**Kick-off: small rack power distribution unit**

Installers of network cabinets ask us for a plain unit that shares one supply among eight appliances. It has no switch, display, breaker or data port; the building's breaker protects it. Plan on 20,000 a year.

**Connections.** One IEC 60320 C14 inlet and seven C13 outlets face the front. An eighth C13 faces the rear, for equipment behind the rack. Ratings are 100 to 240 V, 10 A in total, and 15 A in North America.

**Fit**
- The height must stay inside 1U (44.45 mm).
- Our existing rack brackets fix the length at 240 mm, within 1 mm. Each bolts to an end face with two M4 x 6 screws, 9.3 and 34.5 mm above the underside and 32.5 mm behind the front panel.
- Depth is at most 110 mm without cords, and mass at most 1.1 kg.
- Our cord retainer hooks into two 3.4 mm holes, 39 mm apart, astride the inlet and 15 mm below its centre.
- The rack's bonding strap needs an M4 thread on the front.

**Use and safety**
- Dry rooms only.
- A plug should pull out with 10 to 50 N.
- A bracket may be pushed or pulled with 250 N along the unit's length.
- A 12 mm test finger must reach nothing live, and live metal must lie at least 4 mm below an outlet's face.
- Keep 3 mm through air between poles and from live metal to the case.
- Earth resistance is at most 0.1 ohm from the inlet to any outlet or to the case.
- Plastic that holds live metal must be rated V-0.

**Making it.** Our own press and moulding shop builds it. The moulding machine takes no part longer than 120 mm. Assembly is by hand, and we have no soldering station. Aim for a factory cost of 14 euros.

# The design

**Seven outlets in 240 mm**

The length is fixed, so I start with the front panel. A C13 outlet has a groove 30 mm by 22.2 mm around its core. With the long side along the panel, seven grooves and eight 1.2 mm walls take 7 x 30 + 8 x 1.2 = 219.6 mm. A C14 inlet turned on its side adds 24 mm, which makes 243.6 mm and doesn't fit. With the outlets turned on their sides too, the pitch drops to 24.4 mm, and each needs only 36.4 mm of the 44 mm height, flange included.

Eight separate snap-in outlets would fit, but chaining them takes eight wires per pole, 24 in all. That is too much handwork for 14 euros. I want several outlets in one moulding, with one metal strip per pole behind them. A seven-way moulding would be 7 x 24.4 + 2.8 = 173.6 mm long, and our machine stops at 120 mm. So I split the row into a three-way block of 76 mm and a four-way block of 100.4 mm. The rear outlet is a one-way version of the same design. This leaves 25 mm between the four-way block and the inlet, where one of the cord retainer's holes goes.

**One strip per pole**

Each pole of a block is a single stamping in hard brass C260, 0.8 mm thick and tinned. It has a bar on edge, a pair of spring leaves for each outlet, and a 6.3 mm push-on tab behind the first and last outlets. Separate contacts on a bar would need a joint each. The rear outlet's contact is the same stamping with one way and one tab.

The bar is 8.5 mm deep, so 15 A gives 15 / (0.8 x 8.5) = 2.2 A/mm². The tightest section is at the tab's detent hole: 15 / (0.8 x 4.6) = 4.1 A/mm², over a very short length and inside the terminal.

The leaves close to 1.5 mm, and a 2 mm blade spreads each by 0.25 mm. The U at their root gives a little, so I count the leaf from its mid-height, 12.1 mm below the grip: 3 x 110,000 x 0.23 x 0.25 / 12.1³ is about 11 N. Six leaves with a friction of 0.3 then hold a plug with about 19 N.

**Blocks that snap in and close from behind**

The bodies are injection moulded in PA6-GF30 V0, which gives the flame rating and the stiffness for clips. The rails drop in from behind, and a moulded retainer snaps over them. It covers the bars, so no insulating liner is needed.

The leaves stand 17.6 mm above the retainer. If the cores ended level with the backs of the groove floors, the leaf tips would lie only 2 mm below the outlet's face. I run each core on 3.3 mm further back, which puts them 5.3 mm down.

Two clips per outlet, cut out of the groove's outer wall, hold a block in the panel. They are 7 mm wide and bend into the empty groove as the block goes in. They then catch by 0.7 mm behind the wall. While a plug is being pulled, its shroud fills the groove and keeps them from folding inwards. They need two side slides in each mould, but no screws.

**Back to back in 110 mm**

A front block reaches 30.5 mm in from the panel's outer face, and a push-on terminal adds 20 mm. Two of these end to end take 101 mm. Even a 110 mm unit has only 104 mm over its panels, once the 3 mm flanges are off. That leaves 3 mm for two bends in a wire 3.2 mm thick.

So the terminals must pass beside each other. The four-way block has tabs only at its ends, and the rear outlet faces the bare stretch between them. The case can then be 93 mm deep. The price is access: only 32 mm separates the two retainers, so the rear outlet must be wired on the bench.

**A hood and a floor**

A tray with a U-shaped lid would put both brackets on the lid and load its screws. I prefer a hood, with the top and four walls folded from one sheet, closed from below by a plate. Every connector then sits in one piece, and the whole inside is open for wiring when it lies on its back.

Both pieces are galvanised DX51D, 1.2 mm, powder coated. The coated wall is 1.4 mm, which suits a bought snap-in inlet made for 1.2 to 1.5 mm. About 695 cm² of sheet weighs 0.65 kg. Sheet of 2 mm would hold threads without collars, but it adds 0.44 kg and breaks the mass limit. In 1.2 mm I draw collars instead, which give an M3 screw 2.4 mm of thread.

The brackets decide the plate's shape. If the end wall hung from its top bend alone, 250 N shared by the two screws would give 125 x (34.7 + 9.5) = 5,525 N mm at the bend. Over 86.2 mm of 1.2 mm sheet that is about 267 MPa, more than I can count on from this grade. So the plate turns up in a 15 mm ear behind each end wall. The lower bracket screw threads into the ear, and a flush M3 screw ties ear and wall together.

At 20,000 a year, dies pay for both pieces. The die pierces, taps and folds the hood's lips, and the brake folds its walls. The end walls have no lips, and the long top bends stop short of them, so the brake's punch can pass between.

**Earth and wiring**

The inlet's earth wire goes to an M4 stud welded under the top, with a nut of its own. A second lug and nut feed the outlets, so removing that wire leaves the case earthed. The plate is bonded by eight screws with teeth under their heads, which bite into masked zinc. A plated M4 rivet nut on the front takes the bonding strap.

Ten wires of 14 AWG join everything: two to the stud, two from the inlet to the four-way block, three on to the three-way block and three to the rear outlet. Inlet, stud, nuts, screws and terminals are bought.

**Order of assembly**

1. Weld the stud and two screw stops into the hood, and two stops to the plate's ears. Coat both pieces and set the rivet nut.
2. Fill each outlet body with its rails and snap on its retainer.
3. Snap the front blocks and the inlet into the panel.
4. Stack the earth lugs, then push on the front terminals, except those at the three-way block's far end.
5. Feed the ready-wired rear outlet in, leads first, and connect its leads there.
6. Screw on the plate, and test polarity, earth and insulation on every unit.

**Check against the brief**

- Connectors: met, seven outlets and the inlet in front, one outlet behind.
- Length: met, 240 mm. Height: met as drawn, 44 mm, or 44.2 mm with its coat. Only 44.45 - 44.2 = 0.25 mm is left for spread in folding, so the drawings must hold it to that.
- Depth: met, 99 mm of 110 mm over the flanges. Mass: met, 0.92 kg of 1.1 kg.
- Bracket screws: placed as asked, 9.3 and 34.5 mm up and 46.5 - 14 = 32.5 mm behind the front panel. An M4 x 6 fills the lower thread only through a bracket of up to 2 mm, so the bracket's thickness must be checked. Bonding thread: met, M4 on the front. Cord retainer holes: met, 115 - 76 = 39 mm apart and 21.6 - 6.6 = 15 mm below the inlet's centre. Punched at 3.4 mm, they would be narrowed by the coat to about 3.2 mm, so they are punched at 3.6 mm: 3.6 - 2 x 0.1 = 3.4 mm. The fit is to be tested.
- Rated current: the sections are sized for 15 A; warming is to be tested. Rated voltage: the inlet is made for 250 V, above the 240 V asked; insulation is to be tested.
- Plug pull: about 19 N estimated, to be tested.
- Bracket load: I estimate about 85 MPa in wall and ear, to be tested.
- Test finger: met, as the outlets' slots are at most 3 x 5.2 mm and the case's open holes 4 mm. Depth of live metal: met, 5.3 mm against 4 mm.
- Air gap: the case is well clear, except for the lower screw stop by the three-way block. Its back stands 110.2 mm from the unit's middle and the edge of a sleeved live terminal 106.9 mm, which leaves 110.2 - 106.9 = 3.3 mm. But the block has 0.2 mm of play in its window and the rail up to 0.2 mm in the block, which can leave 3.3 - 0.2 - 0.2 = 2.9 mm, so it isn't surely met. The lower stops must stand nearer their ears, where an M4 x 6 leaves 7.8 - 6 = 1.8 mm to spare, and this gap too must be measured on the first parts. Neighbouring poles are 3.3 mm apart when centred, and 0.1 mm of side play in each contact can make it 3.3 - 2 x 0.1 = 3.1 mm. As drawn, that is 0.1 mm to spare. This is why each contact's U is only 2.1 mm wide inside: 0.2 mm more would leave 2.9 mm. Spread in moulding and stamping may use up the spare 0.1 mm, so the drawings must limit it and the gap must be measured on the first parts.
- Earth resistance: to be tested on every unit.
- Dry rooms: met, the case has no seals and needs none there.
- V-0 plastic: met by the grade of the bodies and retainers; still to be confirmed for the bought inlet and terminal sleeves.
- Shop limits: met, with a longest moulding of 100.4 mm and no solder.
- Cost: not costed; parts and labour must be priced against the 14 euros before release. The one-piece rails, the ten-wire harness and the snap-in blocks serve it.

I accept some weak spots. Only 2.9 mm of steel is left between the two front block openings, so the hood needs care until the blocks are in. Nothing inside is meant to be serviced, and there is no fuse.

**Long screws**

A bracket screw that enters more than 10 mm could reach the wiring, so the instructions allow M4 x 6 and nothing longer. A wrong screw may still be used, so a steel stop stands behind each bracket thread. It is a strip of 2 mm sheet, folded to a Z and welded beside the thread.

An M4 x 6 enters 6 mm at most. The upper stops stand 1.2 + 5.2 = 6.4 mm in from the end wall's outer face, and the lower ones, on the ears, 2.6 + 5.2 = 7.8 mm. The four add 11 g and a little cost. A long screw driven hard may still bend a stop, so what it holds is to be tested. A bend also narrows the air gap by the three-way block, so a stop that gives must be made stiffer.

design.py (build123d, millimetres) builds the pieces and their assembly, and ends with product, the parts list, where each made piece names the folder of its shop programs. Its other words: bodies: what moves as one, the first standing still; joins: how the copies of a body hold; cables: drawn only; order: each copy with the way it comes from, and how far; yearly: how many are made in a year; spec: the ratings, loads, sizes and flows of such a product; tools: tool points with their payload.

FILE: design.py
"""Basic 1U power distribution unit: one C14 inlet and eight C13 outlets in a folded steel case."""
from math import cos, radians, sin, tan

from build123d import *


# Housing: a hood of one sheet, open below; under 1U (44.45) high
LENGTH, DEPTH, HEIGHT = 240, 93, 44
SHEET = 1.2
BEND_R = 1  # the least that galvanised sheet bears
OUTER_R = BEND_R + SHEET
LIP = 12.5  # return flanges under the front and the rear
SEAM = 0.3  # gap at the corners
END_FOOT = 2 * SHEET + SEAM  # the end walls stop above the lips
RELIEF = 1.2  # bend relief at the corners; a punch wide
RELIEF_DROP = OUTER_R + RELIEF
NICK = (1.3, 2.6)  # the long top bends stop short, so that the brake's punch passes between the end walls
AXIS_Z = 21.6  # height of all connectors
TRIPLE_X, QUAD_X, SINGLE_X, INLET_X = -80.8, 8.3, -12.3, 95.7
POWDER = 0.1  # threads, countersinks, earth points and the faces between lips and base plate are masked, and show the zinc
WINDOW_PLAY, WINDOW_R = 0.2 + POWDER, 0.6  # a side
CLIP_HOLE, CLIP_HOLES = 3.4 + 2 * POWDER, [(76, 6.6), (115, 6.6)]  # for a cord retainer, 3.4 once coated: x, z
BOND_AT, BOND_HOLE = (112.7, 34.4), 6  # M4 rivet nut for the rack's bonding strap: x, z
BOND_HEAD, BOND_HEAD_T, BOND_NECK = 6.9, 0.5, 4.7
BOND_BODY, BOND_L, BOND_THREAD, BOND_THREAD_L = 5.9, 10, 4, 4.5  # the neck folds to a collar behind the wall when it is set
BRACKET_UPPER, BRACKET_LOWER, END_SCREW = (-14, 34.5), (-14, 9.3), (18, 9.3)  # y, z in each end wall
# M4 for a rack bracket: the upper thread is in the end wall, the lower in the base plate's ear behind it
BRACKET_THREAD, BRACKET_COLLAR, BRACKET_CLEAR = 4, 1.3, 4.5
STOP_T, STOP_W, STOP_R, STOP_GAP = 2, 10, 1.5, 5.2  # a stop behind each bracket thread keeps long screws from the wiring
STOP_EDGE, STOP_RISER, STOP_END = -1.2, 4, 14  # y from the thread's axis; the edge stays clear of the three-way retainer
STUD_AT = (72, 19)  # earth stud under the top, 15 clear of the lips for the welding gun

# Base plate and its screws
BASE_INSET, BASE_R = 2.2, 3
EAR_W, EAR_H, EAR_CUT = DEPTH - 2 * LIP - 4 * SEAM, 15, 8  # an ear at each end rises between the lips and ties the end wall
EAR_INSET = SHEET + 2 * POWDER  # ear and wall lie coat on coat
SCREW, SCREW_L, SCREW_COLLAR = 3, 4, 1.2  # M3 in a collar as long as a nut
SCREW_HEAD, SCREW_HEAD_H, CROSS = 5.5, 0.85, (2.4, 0.6, 2.4)  # undercut flat head with a cross recess
TEETH, TOOTH_GAP = 12, 0.5  # teeth under the heads bite into the zinc and earth the plate
SINK, SINK_HOLE = 5.6, 3.9
SCREWS = [(x, y) for x in (-93, 0, 93) for y in (-38.5, 38.5)]

# IEC 60320 C13 outlets. Their own frame: the plug comes from +z, earth lies toward +y, z = 0 is the wall
POLES = {"line": (7, -2), "earth": (0, 2), "neutral": (-7, -2)}
CORE, CORE_CUT = (23, 15.8), 4.7
GROOVE, GROOVE_CUT, GROOVE_R, GROOVE_DEPTH = (30, 22.2), 6.5, 3, 18  # the standard's depth
PITCH = 24.4
FLANGE_T, FLANGE_R, EDGE_R = 3, 1.5, 0.3
GANG_FLANGE, GANG_MARGIN, GANG_SLOT, GANG_CORE_R = 36.4, 2.8, 2.4, 1.5
SINGLE_FLANGE, SINGLE_SLOT, SINGLE_CORE_R = (35.4, 28.4), 3, 0.8
SLOT_L = 5.2
SLOT_THROAT = 2.4  # every slot ends this wide, and centres the blade on the leaves
WALL, FLOOR, DRAFT, INSIDE_R = 1.2, 1.6, 0.5, 0.5
CUP = (GROOVE[0] + 2 * WALL, GROOVE[1] + 2 * WALL)
WEB = 22  # joins neighbouring cups
TOWER = 3.3  # each core runs on behind its cup, so that the leaves end more than 5 under its face
CUP_BACK = FLANGE_T - GROOVE_DEPTH - FLOOR
BACK = CUP_BACK - TOWER  # z where contacts and retainer meet the body
POCKET, NICHE = (6, 6.2), (3.9, 4.4)  # room for a contact's leaves, and for its spine
CORING, CORING_Y = (5.4, 3.6), -4.4
CORNER_CORING = [(4.3, 3.3), (9.2, 3.3), (6.2, 6.3), (4.3, 6.3)]
CLIP_Y, CLIP_W, CLIP_L, SLIT = -2, 7, 13.1, 1.5  # clips cut out of the cups' walls
CATCH, CATCH_SLOPE = 1.5, 0.3  # from the flange to a clip, whose sloping end latches behind a coated wall of up to 1.6
BARB, BARB_LAND, BARB_RAMP = 0.9, 0.4, 4
LUG_X, LUG_W, LUG_L = 14.8, 10, 16.5  # lugs that hold the retainer
PLAY = 0.1

# Quick-connect tabs, 6.3 x 0.8, on contacts, rails and inlet
STRIP, TAB_W, TAB_L, TAB_LEAD, TAB_HOLE, TAB_HOLE_AT = 0.8, 6.3, 8, 0.9, 1.7, 4
CORNER_R = 0.4  # of stamped outlines

# Contacts: two leaves on a U, in hard-rolled brass
U_GAP, U_H, FOLD_R = 2.1, 6, 0.7  # neighbouring poles are 3.3 apart where the pockets open, and 3.1 with side play
LEAF_W, LEAF_ROOT, LEAF_L, LEAF_TIP, LEAF_R = 5.4, 10.5, 5, 2.1, 1.6
TOE_IN, FLARE = 3.8, 25  # the leaves close to 1.5
NECK_L, NECK_RELIEF, TAIL_X = 0.9, 0.4, (U_GAP + STRIP) / 2

# Bus rails: one stamping with the contacts of its pole, and a tab behind the first and the last
RAIL_W, RAIL_END = 8.5, 5
RAIL_BACK = NECK_L + RAIL_W
TAB_TIP = RAIL_BACK + WALL + TAB_L

# Retainers: a cover with a trough for each pole, and notched ribs that lead the rails in and seat them
TRAY, TRAY_H, TRAY_R = (29.4, 20), RAIL_BACK + WALL, 2
RIB_H, NOTCH_SEAT, NOTCH_MOUTH = 5, 1.5, 3.4
HOOK, HOOK_W, HOOK_L, HOOK_LAND, HOOK_PLAY = 1, 5, 3, 0.6, 0.25

# IEC 60320 C14 inlet, bought; the same frame as the outlets
INLET_FLANGE, INLET_FLANGE_R, INLET_WINDOW, INLET_BEHIND = (31, 24), 2, (27.5, 20), 16
INLET_BODY, INLET_BODY_R, INLET_PANEL = (27.1, 19.6), 2.3, 1.4  # for a wall of 1.2 to 1.5 with its coat
INLET_SNAP, INLET_SNAP_W, INLET_SNAP_L = 1, 8, 7
RECESS, RECESS_CUT, RECESS_R, RECESS_DEPTH = (24.25, 16.3), 4.6, 1.5, 16.5
PIN, PIN_L, EARTH_PIN_L = (2, 4), 12, 15  # earth makes first

# Harness and earth stack, bought
WIRE = 3.2  # 14 AWG
PUSH_ON_L, PUSH_ON_NECK, BARREL, BARREL_BORE, BARREL_L, SLEEVE = 20, 10, 4, 2.4, 4.8, 4.9
RECEPTACLE, SHROUD, GRIP = (2.4, 7.4), (5, 8.8), 0.04
RING, RING_HOLE, RING_T, RING_NECK, RING_L = 8.5, 4.3, 0.8, 7.8, 18.3
STUD, STUD_L, STUD_FLANGE, STUD_FLANGE_T = 4, 12, 5.5, 1
WASHER, WASHER_T, SEAT, SEAT_T, NUT_AF, NUT_H = 8, 0.5, 9, 0.8, 7, 3.2

ON_BASE = (Align.CENTER, Align.CENTER, Align.MIN)
FLIP = Rot(180, 0, 0)
FRONT, REAR = -DEPTH / 2, DEPTH / 2


def span(ways):
    return (ways - 1) * PITCH


def spots(ways):
    return [(0, i * PITCH - span(ways) / 2) for i in range(ways)]


def tab_rows(ways):
    return sorted({-span(ways) / 2, span(ways) / 2})


def window(ways):
    """The cut-out for an outlet unit: along its row, and across it."""
    return span(ways) + CUP[1] + 2 * WINDOW_PLAY, CUP[0] + 2 * WINDOW_PLAY


FRONT_WINDOWS = [(TRIPLE_X, *window(3)), (QUAD_X, *window(4)), (INLET_X, *INLET_WINDOW[::-1])]
REAR_WINDOW = (SINGLE_X, *window(1)[::-1])


def folded_section(width):
    """The top, two walls and their return flanges."""
    with BuildSketch() as section:
        with Locations((0, (HEIGHT + SHEET) / 2)):
            RectangleRounded(width, HEIGHT - SHEET, OUTER_R)
            RectangleRounded(width - 2 * SHEET, HEIGHT - 3 * SHEET, BEND_R, mode=Mode.SUBTRACT)
        Rectangle(width - 2 * LIP, HEIGHT, mode=Mode.SUBTRACT)
    return section.sketch


def at_ends(spot, inset=0):
    """A place on each end wall, or that far inside it; z points into the case."""
    return [Location((side * (LENGTH / 2 - inset), *spot), (0, -side * 90, 0)) for side in (-1, 1)]


def make_housing():
    with BuildPart() as housing:
        with BuildSketch(Plane.YZ):
            add(folded_section(DEPTH))
        extrude(amount=LENGTH / 2, both=True)
        with Locations((-LENGTH / 2, 0, HEIGHT), (LENGTH / 2, 0, HEIGHT)):
            Box(2 * OUTER_R, DEPTH - 2 * OUTER_R, 2 * OUTER_R, mode=Mode.SUBTRACT)
            Box(2 * NICK[0], DEPTH, 2 * NICK[1], mode=Mode.SUBTRACT)
        # end walls, folded in between the front and the rear
        with BuildSketch(Plane.XZ):
            add(folded_section(LENGTH))
            Rectangle(2 * LENGTH, HEIGHT, mode=Mode.SUBTRACT)
        extrude(amount=DEPTH / 2 - RELIEF_DROP, both=True)
        with BuildSketch(Plane.YZ.offset(-LENGTH / 2), Plane.YZ.offset(LENGTH / 2 - SHEET)):
            with Locations((0, END_FOOT)):
                RectangleRounded(DEPTH - 2 * (SHEET + SEAM), HEIGHT - RELIEF_DROP - END_FOOT, BEND_R - SEAM, align=(Align.CENTER, Align.MIN))
        extrude(amount=SHEET)
        # windows and holes
        with BuildSketch(Plane.XZ.offset(DEPTH / 2)):
            for x, w, h in FRONT_WINDOWS:
                with Locations((x, AXIS_Z)):
                    RectangleRounded(w, h, WINDOW_R)
            with Locations(CLIP_HOLES):
                Circle(CLIP_HOLE / 2)
            with Locations(BOND_AT):
                Circle(BOND_HOLE / 2)
        extrude(amount=-SHEET, mode=Mode.SUBTRACT)
        with BuildSketch(Plane.XZ.offset(-DEPTH / 2)):
            with Locations((SINGLE_X, AXIS_Z)):
                RectangleRounded(*REAR_WINDOW[1:], WINDOW_R)
        extrude(amount=SHEET, mode=Mode.SUBTRACT)
        with Locations(at_ends(BRACKET_LOWER)):
            Hole(BRACKET_CLEAR / 2, SHEET)
        with Locations([place * FLIP for place in at_ends(END_SCREW)]):
            CounterSinkHole(SINK_HOLE / 2, SINK / 2, SHEET, 90)
        # tapped collars
        lips = [Location((x, y, SHEET)) for x, y in SCREWS]
        for places, thread, collar in (at_ends(BRACKET_UPPER), BRACKET_THREAD, BRACKET_COLLAR), (lips, SCREW, SCREW_COLLAR):
            with Locations(places):
                Cylinder((thread + SHEET) / 2, SHEET + collar, align=ON_BASE)
                Hole(thread / 2, SHEET + collar)
    return housing.part


def make_base_plate():
    with BuildPart() as plate:
        with BuildSketch(Plane.XZ):
            with Locations((0, EAR_H)):
                RectangleRounded(LENGTH - 2 * EAR_INSET, 2 * EAR_H, OUTER_R)
                RectangleRounded(LENGTH - 2 * (EAR_INSET + SHEET), 2 * (EAR_H - SHEET), BEND_R, mode=Mode.SUBTRACT)
                Rectangle(LENGTH, HEIGHT, align=(Align.CENTER, Align.MIN), mode=Mode.SUBTRACT)
        extrude(amount=EAR_W / 2, both=True)
        chamfer(plate.edges().filter_by(Axis.X).group_by(Axis.Z)[-1], EAR_CUT)
        with BuildSketch():
            RectangleRounded(LENGTH - 2 * BASE_INSET, DEPTH - 2 * BASE_INSET, BASE_R)
            with Locations((-LENGTH / 2, 0), (LENGTH / 2, 0)):
                Rectangle(2 * (EAR_INSET + OUTER_R) + RELIEF, EAR_W + 2 * RELIEF, mode=Mode.SUBTRACT)
            Rectangle(LENGTH - 2 * (EAR_INSET + OUTER_R), EAR_W)
        extrude(amount=SHEET)
        with Locations([Pos(x, y) * FLIP for x, y in SCREWS]):
            CounterSinkHole(SINK_HOLE / 2, SINK / 2, SHEET, 90)
        for spot, thread, collar in (BRACKET_LOWER, BRACKET_THREAD, BRACKET_COLLAR), (END_SCREW, SCREW, SCREW_COLLAR):
            with Locations(at_ends(spot, EAR_INSET)):
                Cylinder((thread + SHEET) / 2, SHEET + collar, align=ON_BASE)
                Hole(thread / 2, SHEET + collar)
    return plate.part


def make_screw_stop():
    """Its foot lies on z = 0, beside a bracket thread; the thread's axis is z, and the free end stands behind it."""
    with BuildPart() as stop:
        with BuildSketch(Plane.YZ):
            with BuildLine():
                FilletPolyline((STOP_EDGE, STOP_GAP + STOP_T / 2), (STOP_RISER, STOP_GAP + STOP_T / 2),
                               (STOP_RISER, STOP_T / 2), (STOP_END, STOP_T / 2), radius=STOP_R + STOP_T / 2)
            trace(line_width=STOP_T)
        extrude(amount=STOP_W / 2, both=True)
    return stop.part


def keyed(size, cut, radius):
    """The coupler's outline: the two corners on the earth side are cut at 45 degrees."""
    x, y = size[0] / 2, size[1] / 2
    with BuildSketch() as outline:
        Polygon((-x, -y), (x, -y), (x, y - cut), (x - cut, y), (cut - x, y), (-x, y - cut), align=None)
        fillet(outline.vertices(), radius)
    return outline.sketch


def core(slot, radius):
    """One C13 core with its slots, and the pockets that hollow it from behind."""
    with BuildPart() as boss:
        with BuildSketch(Plane.XY.offset(CUP_BACK + FLOOR)):
            add(keyed(CORE, CORE_CUT, radius))
        extrude(amount=GROOVE_DEPTH, taper=DRAFT)
        for x, y in POLES.values():
            with BuildSketch(Plane.XZ.offset(-y)):
                with Locations((x, FLANGE_T)):
                    Polygon((-slot / 2, 0), (-SLOT_THROAT / 2, -FLOOR), (SLOT_THROAT / 2, -FLOOR), (slot / 2, 0), align=None)
            extrude(amount=SLOT_L / 2, both=True, mode=Mode.SUBTRACT)
        fillet(boss.faces().sort_by(Axis.Z)[-1].edges(), EDGE_R)
        with BuildSketch(Plane.XY.offset(CUP_BACK + FLOOR)):
            add(keyed(CORE, CORE_CUT, radius))
        extrude(amount=-FLOOR - TOWER, taper=DRAFT)
    with BuildPart() as hollows:
        with BuildSketch(Plane.XY.offset(BACK)):
            with Locations(*POLES.values()):
                Rectangle(*POCKET)
            with Locations((0, CORING_Y)):
                Rectangle(*CORING)
            mirror(Polygon(*CORNER_CORING, align=None), Plane.YZ)
        extrude(amount=GROOVE_DEPTH + TOWER, taper=DRAFT)
        fillet(hollows.edges() - hollows.edges().group_by(Axis.Z)[0], INSIDE_R)
        with BuildSketch(Plane.XY.offset(BACK)):
            with Locations(*POLES.values()):
                Rectangle(*NICHE, align=(Align.CENTER, Align.MIN))
        extrude(amount=U_H + PLAY, taper=DRAFT)
    return boss.part, hollows.part


def outlet_body(ways, flange, slot, core_radius):
    boss, hollows = core(slot, core_radius)
    side, lean, ramp_end = CUP[0] / 2, tan(radians(DRAFT)), -CATCH - CATCH_SLOPE - BARB_LAND - BARB_RAMP
    clips = [Location((0, y + CLIP_Y, 0), (0, 0, turn)) for _, y in spots(ways) for turn in (0, 180)]
    with BuildPart() as clip_and_lug:
        with BuildSketch(Plane.XZ):
            Polygon((side - WALL / 2, -CATCH), (side - WALL / 2, ramp_end), (side - WALL / 4, ramp_end),
                    (side + BARB, ramp_end + BARB_RAMP), (side + BARB, -CATCH - CATCH_SLOPE), (side, -CATCH), align=None)
        extrude(amount=CLIP_W / 2, both=True)
        with BuildSketch(Plane.XZ):
            Polygon((LUG_X, CUP_BACK), (LUG_X + LUG_L * lean, CUP_BACK - LUG_L), (LUG_X + WALL, CUP_BACK - LUG_L), (LUG_X + WALL, CUP_BACK), align=None)
        extrude(amount=LUG_W / 2, both=True)
        with Locations((side, 0, BACK - TRAY_H - HOOK_PLAY)):
            Box(4 * WALL, HOOK_W + 2 * HOOK_PLAY, HOOK_L + 2 * HOOK_PLAY, align=ON_BASE, mode=Mode.SUBTRACT)
    with BuildPart() as slit:
        with BuildSketch(Plane.YZ.offset(side)):
            with Locations((0, -CATCH - CLIP_L)):
                Rectangle(CLIP_W + 2 * SLIT, CLIP_L + CATCH, align=(Align.CENTER, Align.MIN))
                Rectangle(CLIP_W, CLIP_L, align=(Align.CENTER, Align.MIN), mode=Mode.SUBTRACT)
        extrude(amount=-2 * WALL)
    with BuildPart() as body:
        with BuildSketch():
            RectangleRounded(*flange, FLANGE_R)
        extrude(amount=FLANGE_T)
        for spot in spots(ways):
            with BuildSketch():
                with Locations(spot):
                    add(keyed(CUP, GROOVE_CUT + WALL / 2, GROOVE_R + WALL))
            extrude(amount=CUP_BACK, taper=DRAFT)
        with BuildSketch():
            Rectangle(WEB, span(ways) + WALL)
        extrude(amount=CUP_BACK, taper=DRAFT)
        with BuildSketch(Plane.XY.offset(FLANGE_T)):
            with Locations(spots(ways)):
                add(keyed(GROOVE, GROOVE_CUT, GROOVE_R))
        extrude(amount=-GROOVE_DEPTH, taper=DRAFT, mode=Mode.SUBTRACT)
        fillet(body.faces().sort_by(Axis.Z)[-1].edges(), EDGE_R)
        with Locations(spots(ways)):
            add(boss)
        fillet(body.edges().filter_by_position(Axis.Z, CUP_BACK + FLOOR - PLAY, CUP_BACK + FLOOR + PLAY), EDGE_R)
        with Locations(spots(ways)):
            add(hollows, mode=Mode.SUBTRACT)
        with Locations(clips):
            add(slit.part, mode=Mode.SUBTRACT)
            add(clip_and_lug.part)
    return body.part


def make_single_outlet_body():
    return outlet_body(1, SINGLE_FLANGE, SINGLE_SLOT, SINGLE_CORE_R)


def make_triple_outlet_body():
    return outlet_body(3, (GANG_FLANGE, 3 * PITCH + GANG_MARGIN), GANG_SLOT, GANG_CORE_R)


def make_quad_outlet_body():
    return outlet_body(4, (GANG_FLANGE, 4 * PITCH + GANG_MARGIN), GANG_SLOT, GANG_CORE_R)


def retainer(ways):
    """Its back is z = 0; the open side, on top, lies against the outlet body."""
    side, length, seat = TRAY[0] / 2, span(ways) + TRAY[1], STRIP / 2 + PLAY
    walls = [WALL / 2 - side, POLES["neutral"][0] / 2 + TAIL_X, POLES["line"][0] / 2 + TAIL_X, side - WALL / 2]
    with BuildPart() as tray:
        with BuildSketch():
            RectangleRounded(TRAY[0], length, TRAY_R)
        extrude(amount=TRAY_H, taper=DRAFT)
        with BuildSketch(Plane.XY.offset(TRAY_H)):
            for left, right in zip(walls, walls[1:]):
                with Locations(((left + right) / 2, 0)):
                    RectangleRounded(right - left - WALL, length - 2 * WALL, TRAY_R - WALL)
        extrude(amount=-RAIL_BACK, taper=DRAFT, mode=Mode.SUBTRACT)
        fillet(tray.edges().group_by(Axis.Z)[1], INSIDE_R)
        with BuildSketch(Plane.XY.offset(WALL)):
            with Locations(spots(ways)):
                Rectangle(TRAY[0] - WALL, WALL)
        extrude(amount=RIB_H, taper=DRAFT)
        with BuildSketch(Plane.XZ):
            with Locations([(x + TAIL_X, WALL) for x, _ in POLES.values()]):
                Polygon((-seat, 0), (seat, 0), (seat, NOTCH_SEAT), (NOTCH_MOUTH / 2, RIB_H), (-NOTCH_MOUTH / 2, RIB_H), (-seat, NOTCH_SEAT), align=None)
        extrude(amount=span(ways) / 2 + WALL, both=True, mode=Mode.SUBTRACT)
        with Locations([(x + TAIL_X, y + row) for row in tab_rows(ways) for x, y in POLES.values()]):
            Box(2 * seat, TAB_W + 2 * (CORNER_R + PLAY), WALL, align=ON_BASE, mode=Mode.SUBTRACT)
        for _, row in spots(ways):
            with BuildSketch(Plane.XZ.offset(-row - CLIP_Y)):
                hook = Polygon((side - WALL / 4, 0), (side + HOOK, 0), (side + HOOK, HOOK_LAND), (side - WALL / 4, HOOK_L), align=None)
                mirror(hook, Plane.YZ)
            extrude(amount=HOOK_W / 2, both=True)
    return tray.part


def make_single_retainer():
    return retainer(1)


def make_triple_retainer():
    return retainer(3)


def make_quad_retainer():
    return retainer(4)


def tab(x, root, tip):
    """The corners of a quick-connect tab that points to -y."""
    left, right = x - TAB_W / 2, x + TAB_W / 2
    return [(left, root), (left, tip + TAB_LEAD), (left + TAB_LEAD, tip), (right - TAB_LEAD, tip), (right, tip + TAB_LEAD), (right, root)]


def jaws():
    """The blade comes down the z axis; the U stands on z = 0, and its neck reaches down to the rail."""
    knee = Vector(TAIL_X, LEAF_ROOT)
    throat = knee + Vector(-sin(radians(TOE_IN)), cos(radians(TOE_IN))) * LEAF_L
    tip = throat + Vector(sin(radians(FLARE)), cos(radians(FLARE))) * LEAF_TIP
    with BuildPart() as contact:
        with BuildSketch(Plane.XZ):
            with BuildLine():
                FilletPolyline((TAIL_X, U_H), knee, throat, tip, radius=LEAF_R + STRIP / 2)
            trace(line_width=STRIP)
        extrude(amount=LEAF_W / 2, both=True)
        mirror(about=Plane.YZ)
        spine = LEAF_W / 2 + FOLD_R + STRIP / 2
        with BuildSketch():
            with BuildLine():
                FilletPolyline((TAIL_X, -LEAF_W / 2), (TAIL_X, spine), (-TAIL_X, spine), (-TAIL_X, -LEAF_W / 2), radius=FOLD_R + STRIP / 2)
            trace(line_width=STRIP)
        extrude(amount=U_H)
        with Locations((TAIL_X, -NECK_RELIEF / 2, -NECK_L)):
            Box(STRIP, LEAF_W - NECK_RELIEF, NECK_L, align=ON_BASE)
    return contact.part

def rail(ways):
    """The contacts of one pole on their rail, which lies on edge in the plane of the +x leaves."""
    end, contact = span(ways) / 2 + RAIL_END, jaws()
    tabs = [corner for row in tab_rows(ways) for corner in tab(row, -RAIL_BACK, -TAB_TIP)]
    with BuildPart() as bar:
        with BuildSketch(Plane.YZ.offset(U_GAP / 2)) as outline:
            Polygon((-end, -RAIL_BACK), *tabs, (end, -RAIL_BACK), (end, -NECK_L), (-end, -NECK_L), align=None)
            fillet(outline.vertices(), CORNER_R)
            with Locations([(row, TAB_HOLE_AT - TAB_TIP) for row in tab_rows(ways)]):
                Circle(TAB_HOLE / 2, mode=Mode.SUBTRACT)
        extrude(amount=STRIP)
        with Locations(spots(ways)):
            add(contact)
    return bar.part


def make_contact():
    return rail(1)


def make_triple_rail():
    return rail(3)


def make_quad_rail():
    return rail(4)


def inlet_pin(length):
    """z = 0 is the floor of the recess; the 6.3 x 0.8 tab points to -z."""
    with BuildPart() as pin:
        Box(*PIN, length, align=ON_BASE)
        chamfer(pin.faces().sort_by(Axis.Z)[-1].edges(), 0.4)
        Box(STRIP, TAB_W, INLET_BEHIND + FLANGE_T - RECESS_DEPTH + TAB_L, align=(Align.CENTER, Align.CENTER, Align.MAX))
    return pin.part


def make_inlet_pin():
    return inlet_pin(PIN_L)


def make_inlet_earth_pin():
    return inlet_pin(EARTH_PIN_L)

def make_inlet():
    side, catch = INLET_WINDOW[0] / 2, -INLET_PANEL - PLAY
    with BuildPart() as inlet:
        with BuildSketch():
            RectangleRounded(*INLET_FLANGE, INLET_FLANGE_R)
        extrude(amount=FLANGE_T)
        with BuildSketch():
            RectangleRounded(*INLET_BODY, INLET_BODY_R)
        extrude(amount=-INLET_BEHIND)
        with BuildSketch(Plane.XY.offset(FLANGE_T)):
            add(keyed(RECESS, RECESS_CUT, RECESS_R))
        extrude(amount=-RECESS_DEPTH, mode=Mode.SUBTRACT)
        fillet(inlet.faces().sort_by(Axis.Z)[-1].edges(), EDGE_R)
        with Locations([(x, y, -INLET_BEHIND) for x, y in POLES.values()]):
            Box(STRIP, TAB_W, INLET_BEHIND, mode=Mode.SUBTRACT)
        with BuildSketch(Plane.XZ):
            root = side - INLET_SNAP / 2
            mirror(Polygon((root, catch), (root, -INLET_PANEL - INLET_SNAP_L), (side + INLET_SNAP, catch), align=None), Plane.YZ)
        extrude(amount=INLET_SNAP_W / 2, both=True)
    return inlet.part


def make_push_on_terminal():
    """Its mouth is z = 0 and the wire leaves toward -z."""
    with BuildPart() as terminal:
        with BuildSketch():
            RectangleRounded(*RECEPTACLE, 0.6)
        extrude(amount=-PUSH_ON_NECK)
        Box(STRIP - GRIP, TAB_W, 2 * (TAB_L + PLAY), mode=Mode.SUBTRACT)
        with BuildSketch(Plane.XY.offset(-PUSH_ON_NECK)):
            Circle(BARREL / 2)
            Circle(BARREL_BORE / 2, mode=Mode.SUBTRACT)
        extrude(amount=-BARREL_L)
    return terminal.part


def make_push_on_sleeve():
    with BuildPart() as sleeve:
        with BuildSketch():
            RectangleRounded(*SHROUD, 1)
        extrude(amount=-PUSH_ON_NECK - 1)
        Cylinder(SLEEVE / 2, PUSH_ON_L, align=(Align.CENTER, Align.CENTER, Align.MAX))
        with BuildSketch():
            RectangleRounded(*RECEPTACLE, 0.6)
        extrude(amount=-PUSH_ON_NECK, mode=Mode.SUBTRACT)
        with Locations((0, 0, -PUSH_ON_NECK)):
            Cylinder(BARREL / 2, PUSH_ON_L, align=(Align.CENTER, Align.CENTER, Align.MAX), mode=Mode.SUBTRACT)
    return sleeve.part


def make_ring_lug():
    with BuildPart() as lug:
        with BuildSketch():
            Circle(RING / 2)
            Rectangle(RING_NECK - 0.2, 0.85 * BARREL, align=(Align.MIN, Align.CENTER))
            Circle(RING_HOLE / 2, mode=Mode.SUBTRACT)
        extrude(amount=RING_T)
        with BuildSketch(Plane.YZ.offset(RING_NECK - RING_T)):
            with Locations((0, BARREL / 2)):
                Circle(BARREL / 2)
                Circle(BARREL_BORE / 2, mode=Mode.SUBTRACT)
        extrude(amount=BARREL_L)
    return lug.part


def make_ring_lug_sleeve():
    with BuildPart() as sleeve:
        with BuildSketch(Plane.YZ.offset(RING_NECK)):
            with Locations((0, BARREL / 2)):
                Circle(SLEEVE / 2)
                Circle(BARREL / 2 + 0.03, mode=Mode.SUBTRACT)
        extrude(amount=RING_L - RING_NECK)
    return sleeve.part


def make_earth_stud():
    with BuildPart() as stud:
        Cylinder(STUD_FLANGE / 2, STUD_FLANGE_T, align=ON_BASE)
        Cylinder(STUD / 2, STUD_L, align=ON_BASE)
    return stud.part


def make_seat_washer():
    with BuildPart() as washer:
        Cylinder(SEAT / 2, SEAT_T, align=ON_BASE)
        Hole(RING_HOLE / 2)
    return washer.part


def make_toothed_washer():
    with BuildPart() as washer:
        with BuildSketch():
            Circle(WASHER / 2)
            Circle(RING_HOLE / 2, mode=Mode.SUBTRACT)
            with PolarLocations(WASHER / 2, 8):
                Rectangle(1.8, 1.2, mode=Mode.SUBTRACT)
        extrude(amount=WASHER_T)
    return washer.part


def make_earth_nut():
    with BuildPart() as nut:
        with BuildSketch():
            RegularPolygon(NUT_AF / 2, 6, major_radius=False)
            Circle(STUD / 2, mode=Mode.SUBTRACT)
        extrude(amount=NUT_H)
    return nut.part


def make_bonding_nut():
    """The head seats on z = 0."""
    with BuildPart() as nut:
        Cylinder(BOND_HEAD / 2, BOND_HEAD_T, align=ON_BASE)
        Cylinder(BOND_BODY / 2, BOND_L, align=(Align.CENTER, Align.CENTER, Align.MAX))  # as before it is set
        CounterBoreHole(BOND_THREAD / 2, BOND_NECK / 2, BOND_L - BOND_THREAD_L)
    return nut.part


def make_base_screw():
    with BuildPart() as screw:
        with BuildSketch(Plane.XZ):
            foot = SCREW_HEAD / 2 - SCREW_HEAD_H
            Polygon((0, 0), (0, -SCREW_L), (SCREW / 2, -SCREW_L), (SCREW / 2, -SCREW_HEAD_H), (foot, -SCREW_HEAD_H), (SCREW_HEAD / 2, 0), align=None)
        revolve(axis=Axis.Z)
        with PolarLocations(0, 2, angular_range=180):
            Box(*CROSS, mode=Mode.SUBTRACT)
        with Locations((0, 0, -SCREW_HEAD_H)), PolarLocations(SCREW_HEAD / 2, TEETH):
            Box(2 * SCREW_HEAD_H, TOOTH_GAP, 1.5 * SCREW_HEAD_H, mode=Mode.SUBTRACT)
    return screw.part


# Where the connectors sit
TRIPLE, QUAD = (Plane((x, FRONT, AXIS_Z), x_dir=(0, 0, 1), z_dir=(0, -1, 0)).location for x in (TRIPLE_X, QUAD_X))
SINGLE = Plane((SINGLE_X, REAR, AXIS_Z), x_dir=(1, 0, 0), z_dir=(0, 1, 0)).location
INLET = Plane((INLET_X, FRONT, AXIS_Z), x_dir=(0, 0, -1), z_dir=(0, -1, 0)).location
UNITS = {"Triple": (TRIPLE, 3), "Quad": (QUAD, 4), "Single": (SINGLE, 1)}
COVER = Pos(0, 0, BACK - TRAY_H)
RAILS = [Pos(x, y, BACK) for x, y in POLES.values()]
PINS = [INLET * Pos(-x, y, FLANGE_T - RECESS_DEPTH) for x, y in POLES.values()]  # an inlet mirrors an outlet


def rail_tabs(unit, ways, side):
    return [unit * COVER * Pos(x + TAIL_X, y - side * span(ways) / 2) for x, y in POLES.values()]


# Push-on terminals by threes (line, earth, neutral), in the order that the current passes them
TABS = [*[INLET * Pos(-x, y, -INLET_BEHIND) for x, y in POLES.values()],
        *rail_tabs(QUAD, 4, 1), *rail_tabs(QUAD, 4, -1), *rail_tabs(TRIPLE, 3, 1), *rail_tabs(TRIPLE, 3, -1),
        *rail_tabs(SINGLE, 1, 1)]

SCREW_SEATS = [*[Pos(x, y) for x, y in SCREWS], *at_ends(END_SCREW)]
STOPS = [*at_ends(BRACKET_UPPER, SHEET), *at_ends(BRACKET_LOWER, EAR_INSET + SHEET)]  # two on the end walls, two on the ears

# The earth stack hangs from the top: the inlet's lug goes on first, with a nut of its own
STUD_PLACE = Location((*STUD_AT, HEIGHT - SHEET), (180, 0, 0))
LUGS = [STUD_PLACE * Location((0, 0, STUD_FLANGE_T + SEAT_T + i * (RING_T + WASHER_T + NUT_H)), (0, 0, 180 * i)) for i in range(2)]

if __name__ == "__main__":
    contact, triple_rail, quad_rail = make_contact(), make_triple_rail(), make_quad_rail()
    pin, screw, washer, nut = make_inlet_pin(), make_base_screw(), make_toothed_washer(), make_earth_nut()
    push_on, push_on_sleeve = make_push_on_terminal(), make_push_on_sleeve()
    lug, lug_sleeve, stop = make_ring_lug(), make_ring_lug_sleeve(), make_screw_stop()
    assembly = Compound(children=[
        Location() * make_housing(),  # Housing-1
        Location() * make_base_plate(),  # Base plate-1
        *[place * Pos(0, 0, (SINK - SCREW_HEAD) / 2) * FLIP * screw for place in SCREW_SEATS],  # Base screw
        *[place * stop for place in STOPS],  # Screw stop
        TRIPLE * make_triple_outlet_body(),  # Triple outlet body-1
        QUAD * make_quad_outlet_body(),  # Quad outlet body-1
        SINGLE * make_single_outlet_body(),  # Single outlet body-1
        TRIPLE * COVER * make_triple_retainer(),  # Triple retainer-1
        QUAD * COVER * make_quad_retainer(),  # Quad retainer-1
        SINGLE * COVER * make_single_retainer(),  # Single retainer-1
        *[SINGLE * place * contact for place in RAILS],  # Contact
        *[TRIPLE * place * triple_rail for place in RAILS],  # Triple rail
        *[QUAD * place * quad_rail for place in RAILS],  # Quad rail
        INLET * make_inlet(),  # Inlet-1
        *[place * pin for place in PINS[::2]],  # Inlet pin
        PINS[1] * make_inlet_earth_pin(),  # Inlet earth pin-1
        *[place * push_on for place in TABS],  # Push-on terminal
        *[place * push_on_sleeve for place in TABS],  # Push-on sleeve
        Location((BOND_AT[0], FRONT, BOND_AT[1]), (90, 0, 0)) * make_bonding_nut(),  # Bonding nut-1
        STUD_PLACE * make_earth_stud(),  # Earth stud-1
        STUD_PLACE * Pos(0, 0, STUD_FLANGE_T) * make_seat_washer(),  # Seat washer-1
        *[place * lug for place in LUGS],  # Ring lug
        *[place * lug_sleeve for place in LUGS],  # Ring lug sleeve
        *[place * Pos(0, 0, RING_T) * washer for place in LUGS],  # Toothed washer
        *[place * Pos(0, 0, RING_T + WASHER_T) * nut for place in LUGS],  # Earth nut
    ])


def crimp_of_push_on(place):
    """The end of the barrel, and the sleeve's mouth."""
    return (place * Pos(0, 0, -PUSH_ON_NECK - BARREL_L)).position, (place * Pos(0, 0, -PUSH_ON_L)).position


def crimp_of_lug(place):
    return (place * Pos(RING_NECK - RING_T + BARREL_L, 0, BARREL / 2)).position, (place * Pos(RING_L, 0, BARREL / 2)).position


def wire(pole, start, end, *by):
    """A wire from one crimp to another, by way of some points."""
    out, back = list((start[1] - start[0]).normalized()), list((end[0] - end[1]).normalized())
    through = [*[["frame", list(at), out] for at in start], *[["frame", list(at)] for at in by], *[["frame", list(at), back] for at in end[::-1]]]
    return {"d": WIRE, "finish": ["brown plastic", "green plastic", "blue plastic"][pole], "through": through}


def copies(name, numbers):
    return [f"{name}-{i + 1}" for i in numbers]


# Inlet, four-way block, three-way block, rear outlet; earth goes by the stud. The supply's breaker is the only fuse.
CRIMPS, LUG_CRIMPS = [crimp_of_push_on(place) for place in TABS], [crimp_of_lug(place) for place in LUGS]
LEVELS = [mouth.Z for _, mouth in CRIMPS[3:6]]
WIRES = [
    wire(1, CRIMPS[1], LUG_CRIMPS[0], (106, 9, 30)),
    wire(1, LUG_CRIMPS[1], CRIMPS[4], (39, 17, 28)),
    *[wire(p, CRIMPS[p], CRIMPS[3 + p], (84, 7, LEVELS[p] - 1), (60, 14, LEVELS[p] - 1)) for p in (0, 2)],
    *[wire(p, CRIMPS[6 + p], CRIMPS[9 + p], (-42, 16, LEVELS[p])) for p in range(3)],
    wire(0, CRIMPS[12], CRIMPS[15], (-84, 24, 33), (-44, 22, 38), (-14, 9, 39), (-5, -4, 39), (-4, -11, 31)),
    wire(1, CRIMPS[13], CRIMPS[16], (-86, 29, 21), (-50, 27, 9), (-21, 13, 5), (-11, -3, 5), (-11, -11, 12)),
    wire(2, CRIMPS[14], CRIMPS[17], (-84, 21, 12), (-52, 17, 7), (-27, 6, 7), (-19, -4, 8), (-18, -11, 16)),
]

POLE_PIECES = {"Triple": copies("Triple rail", range(3)), "Quad": copies("Quad rail", range(3)), "Single": copies("Contact", range(3))}
INLET_PINS = ["Inlet pin-1", "Inlet earth pin-1", "Inlet pin-2"]
PUSH_ONS = copies("Push-on terminal", range(len(TABS)))
TAB_OWNERS = INLET_PINS + 2 * POLE_PIECES["Quad"] + 2 * POLE_PIECES["Triple"] + POLE_PIECES["Single"]
DOWN, AHEAD, BEHIND = [0, 0, -1], [0, -1, 0], [0, 1, 0]


def push_on_steps(numbers, back):
    return [{"put": [f"Push-on terminal-{i}", f"Push-on sleeve-{i}"], "path": [[0, back, 0], [0, 0, -40]]} for i in numbers]


def outlet_steps(name, inside, outside, *leads):
    steps = [{"put": [f"{name} outlet body-1"]},
             {"put": POLE_PIECES[name], "from": inside, "travel": 30},
             {"put": [f"{name} retainer-1"], "from": inside, "travel": 25}, *leads]
    return [{"group": name, "steps": steps}, {"put": [f"@{name}"], "from": outside, "travel": 40 + (PUSH_ON_L if leads else 0)}]


INLET_UNIT = "IEC appliance inlet C14, 250 V, 10 A (IEC) and 15 A (UL), leading earth pin, snap-in for 1.2 to 1.5 mm, 6.3 mm tabs"
PUSH_ON = "insulated push-on receptacle 6.3 x 0.8, 1.5-2.5 mm2"
RING_LUG = "crimp ring terminal M4, blue, 1.5-2.5 mm2"
CASE = {"material": "galvanised steel DX51D", "finish": "#3c3c3e paint"}
MOULDED = {"material": "PA6-GF30 V0", "finish": "#454547 plastic"}
SPRINGY = {"material": "brass C260", "finish": "tin", "flexible": True}

product = {
    "name": "Basic 1U power distribution unit, C14 inlet and eight C13 outlets",
    "yearly": 20000,
    "pieces": {
        "Housing": {"folder": "housing", **CASE},
        "Base plate": {"folder": "base_plate", **CASE},
        "Screw stop": {"folder": "screw_stop", **CASE},
        **{f"{name} outlet body": {"folder": f"{name.lower()}_outlet_body", **MOULDED} for name in UNITS},
        **{f"{name} retainer": {"folder": f"{name.lower()}_retainer", **MOULDED} for name in UNITS},
        "Contact": {"folder": "contact", **SPRINGY},
        "Triple rail": {"folder": "triple_rail", **SPRINGY},
        "Quad rail": {"folder": "quad_rail", **SPRINGY},
        "Inlet": {"bought": INLET_UNIT, "material": "pa6", "finish": MOULDED["finish"], "grams": 7},
        "Inlet pin": {"bought": INLET_UNIT, "material": "brass", "finish": "nickel", "grams": 1.3},
        "Inlet earth pin": {"bought": INLET_UNIT, "material": "brass", "finish": "nickel", "grams": 1.5},
        "Push-on terminal": {"bought": PUSH_ON, "material": "brass, tinned", "finish": "tin", "grams": 0.9},
        "Push-on sleeve": {"bought": PUSH_ON, "material": "pa6", "finish": "blue plastic", "grams": 0.3},
        "Ring lug": {"bought": RING_LUG, "material": "copper, tinned", "finish": "tin", "grams": 0.74},
        "Ring lug sleeve": {"bought": RING_LUG, "material": "pvc", "finish": "blue plastic", "grams": 0.09},
        "Earth stud": {"bought": "weld stud M4 x 12, ISO 13918 PT, steel 4.8, copper plated", "material": "steel", "finish": "copper", "grams": 1.2,
                       "threads": [{"male": True, "d": STUD, "pitch": 0.7, "from": [0, 0, 2 * STUD_FLANGE_T], "to": [0, 0, STUD_L]}]},
        "Toothed washer": {"bought": "toothed lock washer M4, DIN 6797 A", "material": "spring steel", "finish": "zinc steel", "grams": 0.1},
        "Seat washer": {"bought": "ISO7089 M4"},
        "Earth nut": {"bought": "ISO4032 M4"},
        "Bonding nut": {"bought": "blind rivet nut M4, reduced head, sheet 0.5-3, steel", "material": "zinc steel", "finish": "zinc steel", "grams": 1.1,
                        "threads": [{"male": False, "d": BOND_THREAD, "pitch": 0.7, "from": [0, 0, BOND_THREAD_L - BOND_L], "to": [0, 0, -BOND_L]}]},
        "Base screw": {"bought": "undercut flat head earthing screw M3 x 4, toothed under the head, cross recess, black zinc",
                       "material": "zinc steel", "finish": "blackened steel", "grams": 0.3,
                       "threads": [{"male": True, "d": SCREW, "pitch": 0.5, "from": [0, 0, -SCREW_HEAD_H], "to": [0, 0, -SCREW_L]}]},
    },
    "bodies": {"frame": []},
    "joins": [
        ["Earth stud-1", "Housing-1", "weld"], ["Inlet-1", "Housing-1", "snap"],
        *[[f"Screw stop-{i}", owner, "weld"] for i, owner in ((1, "Housing-1"), (2, "Housing-1"), (3, "Base plate-1"), (4, "Base plate-1"))],
        ["Bonding nut-1", "Housing-1", "crimp"],  # set from outside; its knurl bites into the bare hole
        *[[f"{name} outlet body-1", "Housing-1", "snap"] for name in UNITS],
        *[[f"{name} retainer-1", f"{name} outlet body-1", "snap"] for name in UNITS],
        # a push-on grips by its rolled springs, and its dimple latches in the tab's hole
        *[[terminal, owner, "press"] for terminal, owner in zip(PUSH_ONS, TAB_OWNERS)],
    ],
    "cables": WIRES,
    "order": [
        {"put": ["Housing-1"]},  # it is coated only after the stud and the screw stops are in
        {"put": ["Earth stud-1"], "from": DOWN, "travel": 45},
        *[{"put": [f"Screw stop-{i}"], "path": [[inward, 0, 0], [0, 0, -45]]} for i, inward in ((1, 3), (2, -3))],
        {"put": ["Bonding nut-1"], "from": AHEAD, "travel": 15},
        *outlet_steps("Triple", BEHIND, AHEAD), *outlet_steps("Quad", BEHIND, AHEAD),
        {"put": ["Inlet-1", *INLET_PINS], "from": AHEAD, "travel": 30},
        # lugs and push-ons come crimped to their wires
        {"put": ["Seat washer-1"], "from": DOWN, "travel": 45},
        *[{"put": parts, "from": DOWN, "travel": 45} for i in (1, 2)
          for parts in ([f"Ring lug-{i}", f"Ring lug sleeve-{i}"], [f"Toothed washer-{i}"], [f"Earth nut-{i}"])],
        *push_on_steps(range(1, 13), 9),
        # the rear outlet stands close behind the four-way block: it is wired on the bench, and goes in leads first
        *outlet_steps("Single", AHEAD, BEHIND, *push_on_steps(range(16, 19), -9)),
        *push_on_steps(range(13, 16), 9),
        {"group": "Floor", "steps": [
            {"put": ["Base plate-1"]},  # coated with its stops on
            *[{"put": [f"Screw stop-{i}"], "path": [[inward, 0, 0], [0, 0, 30]]} for i, inward in ((3, 3), (4, -3))]]},
        {"put": ["@Floor"], "from": DOWN, "travel": 20},
        {"put": copies("Base screw", range(6)), "from": DOWN, "travel": 10},
        {"put": ["Base screw-7"], "from": [-1, 0, 0], "travel": 10},
        {"put": ["Base screw-8"], "from": [1, 0, 0], "travel": 10},
    ],
    "spec": {
        "size": [LENGTH, DEPTH + 2 * FLANGE_T, HEIGHT], "grams": 920, "volts": 230, "ip": 20,
        "watts": 2300,  # passed on to the loads; the unit itself loses about 2
        "mates": [*[[f"{name} outlet body-1", "C13"] for name in UNITS], ["Inlet-1", "C14"]],  # a C13 face is the core inside the groove
        "loads": [{"on": f"{name} outlet body-1", "newtons": 50, "way": way} for name, way in (("Triple", AHEAD), ("Quad", AHEAD), ("Single", BEHIND))],  # a plug pulled
        "swap": {"pull": AHEAD, "grip": "Housing-1", "tools": True},  # its screws come with the rack brackets, which are separate
        # 10 A at 230 V, 15 A in North America, through all that lies before the rear outlet
        "amps": {**dict.fromkeys(TAB_OWNERS[:15] + PUSH_ONS[:15], 15), **dict.fromkeys(TAB_OWNERS[15:] + PUSH_ONS[15:], 10)},
        "live": {name: 240 for names in (TAB_OWNERS, PUSH_ONS) for i, name in enumerate(names) if i % 3 != 1},
    },
}
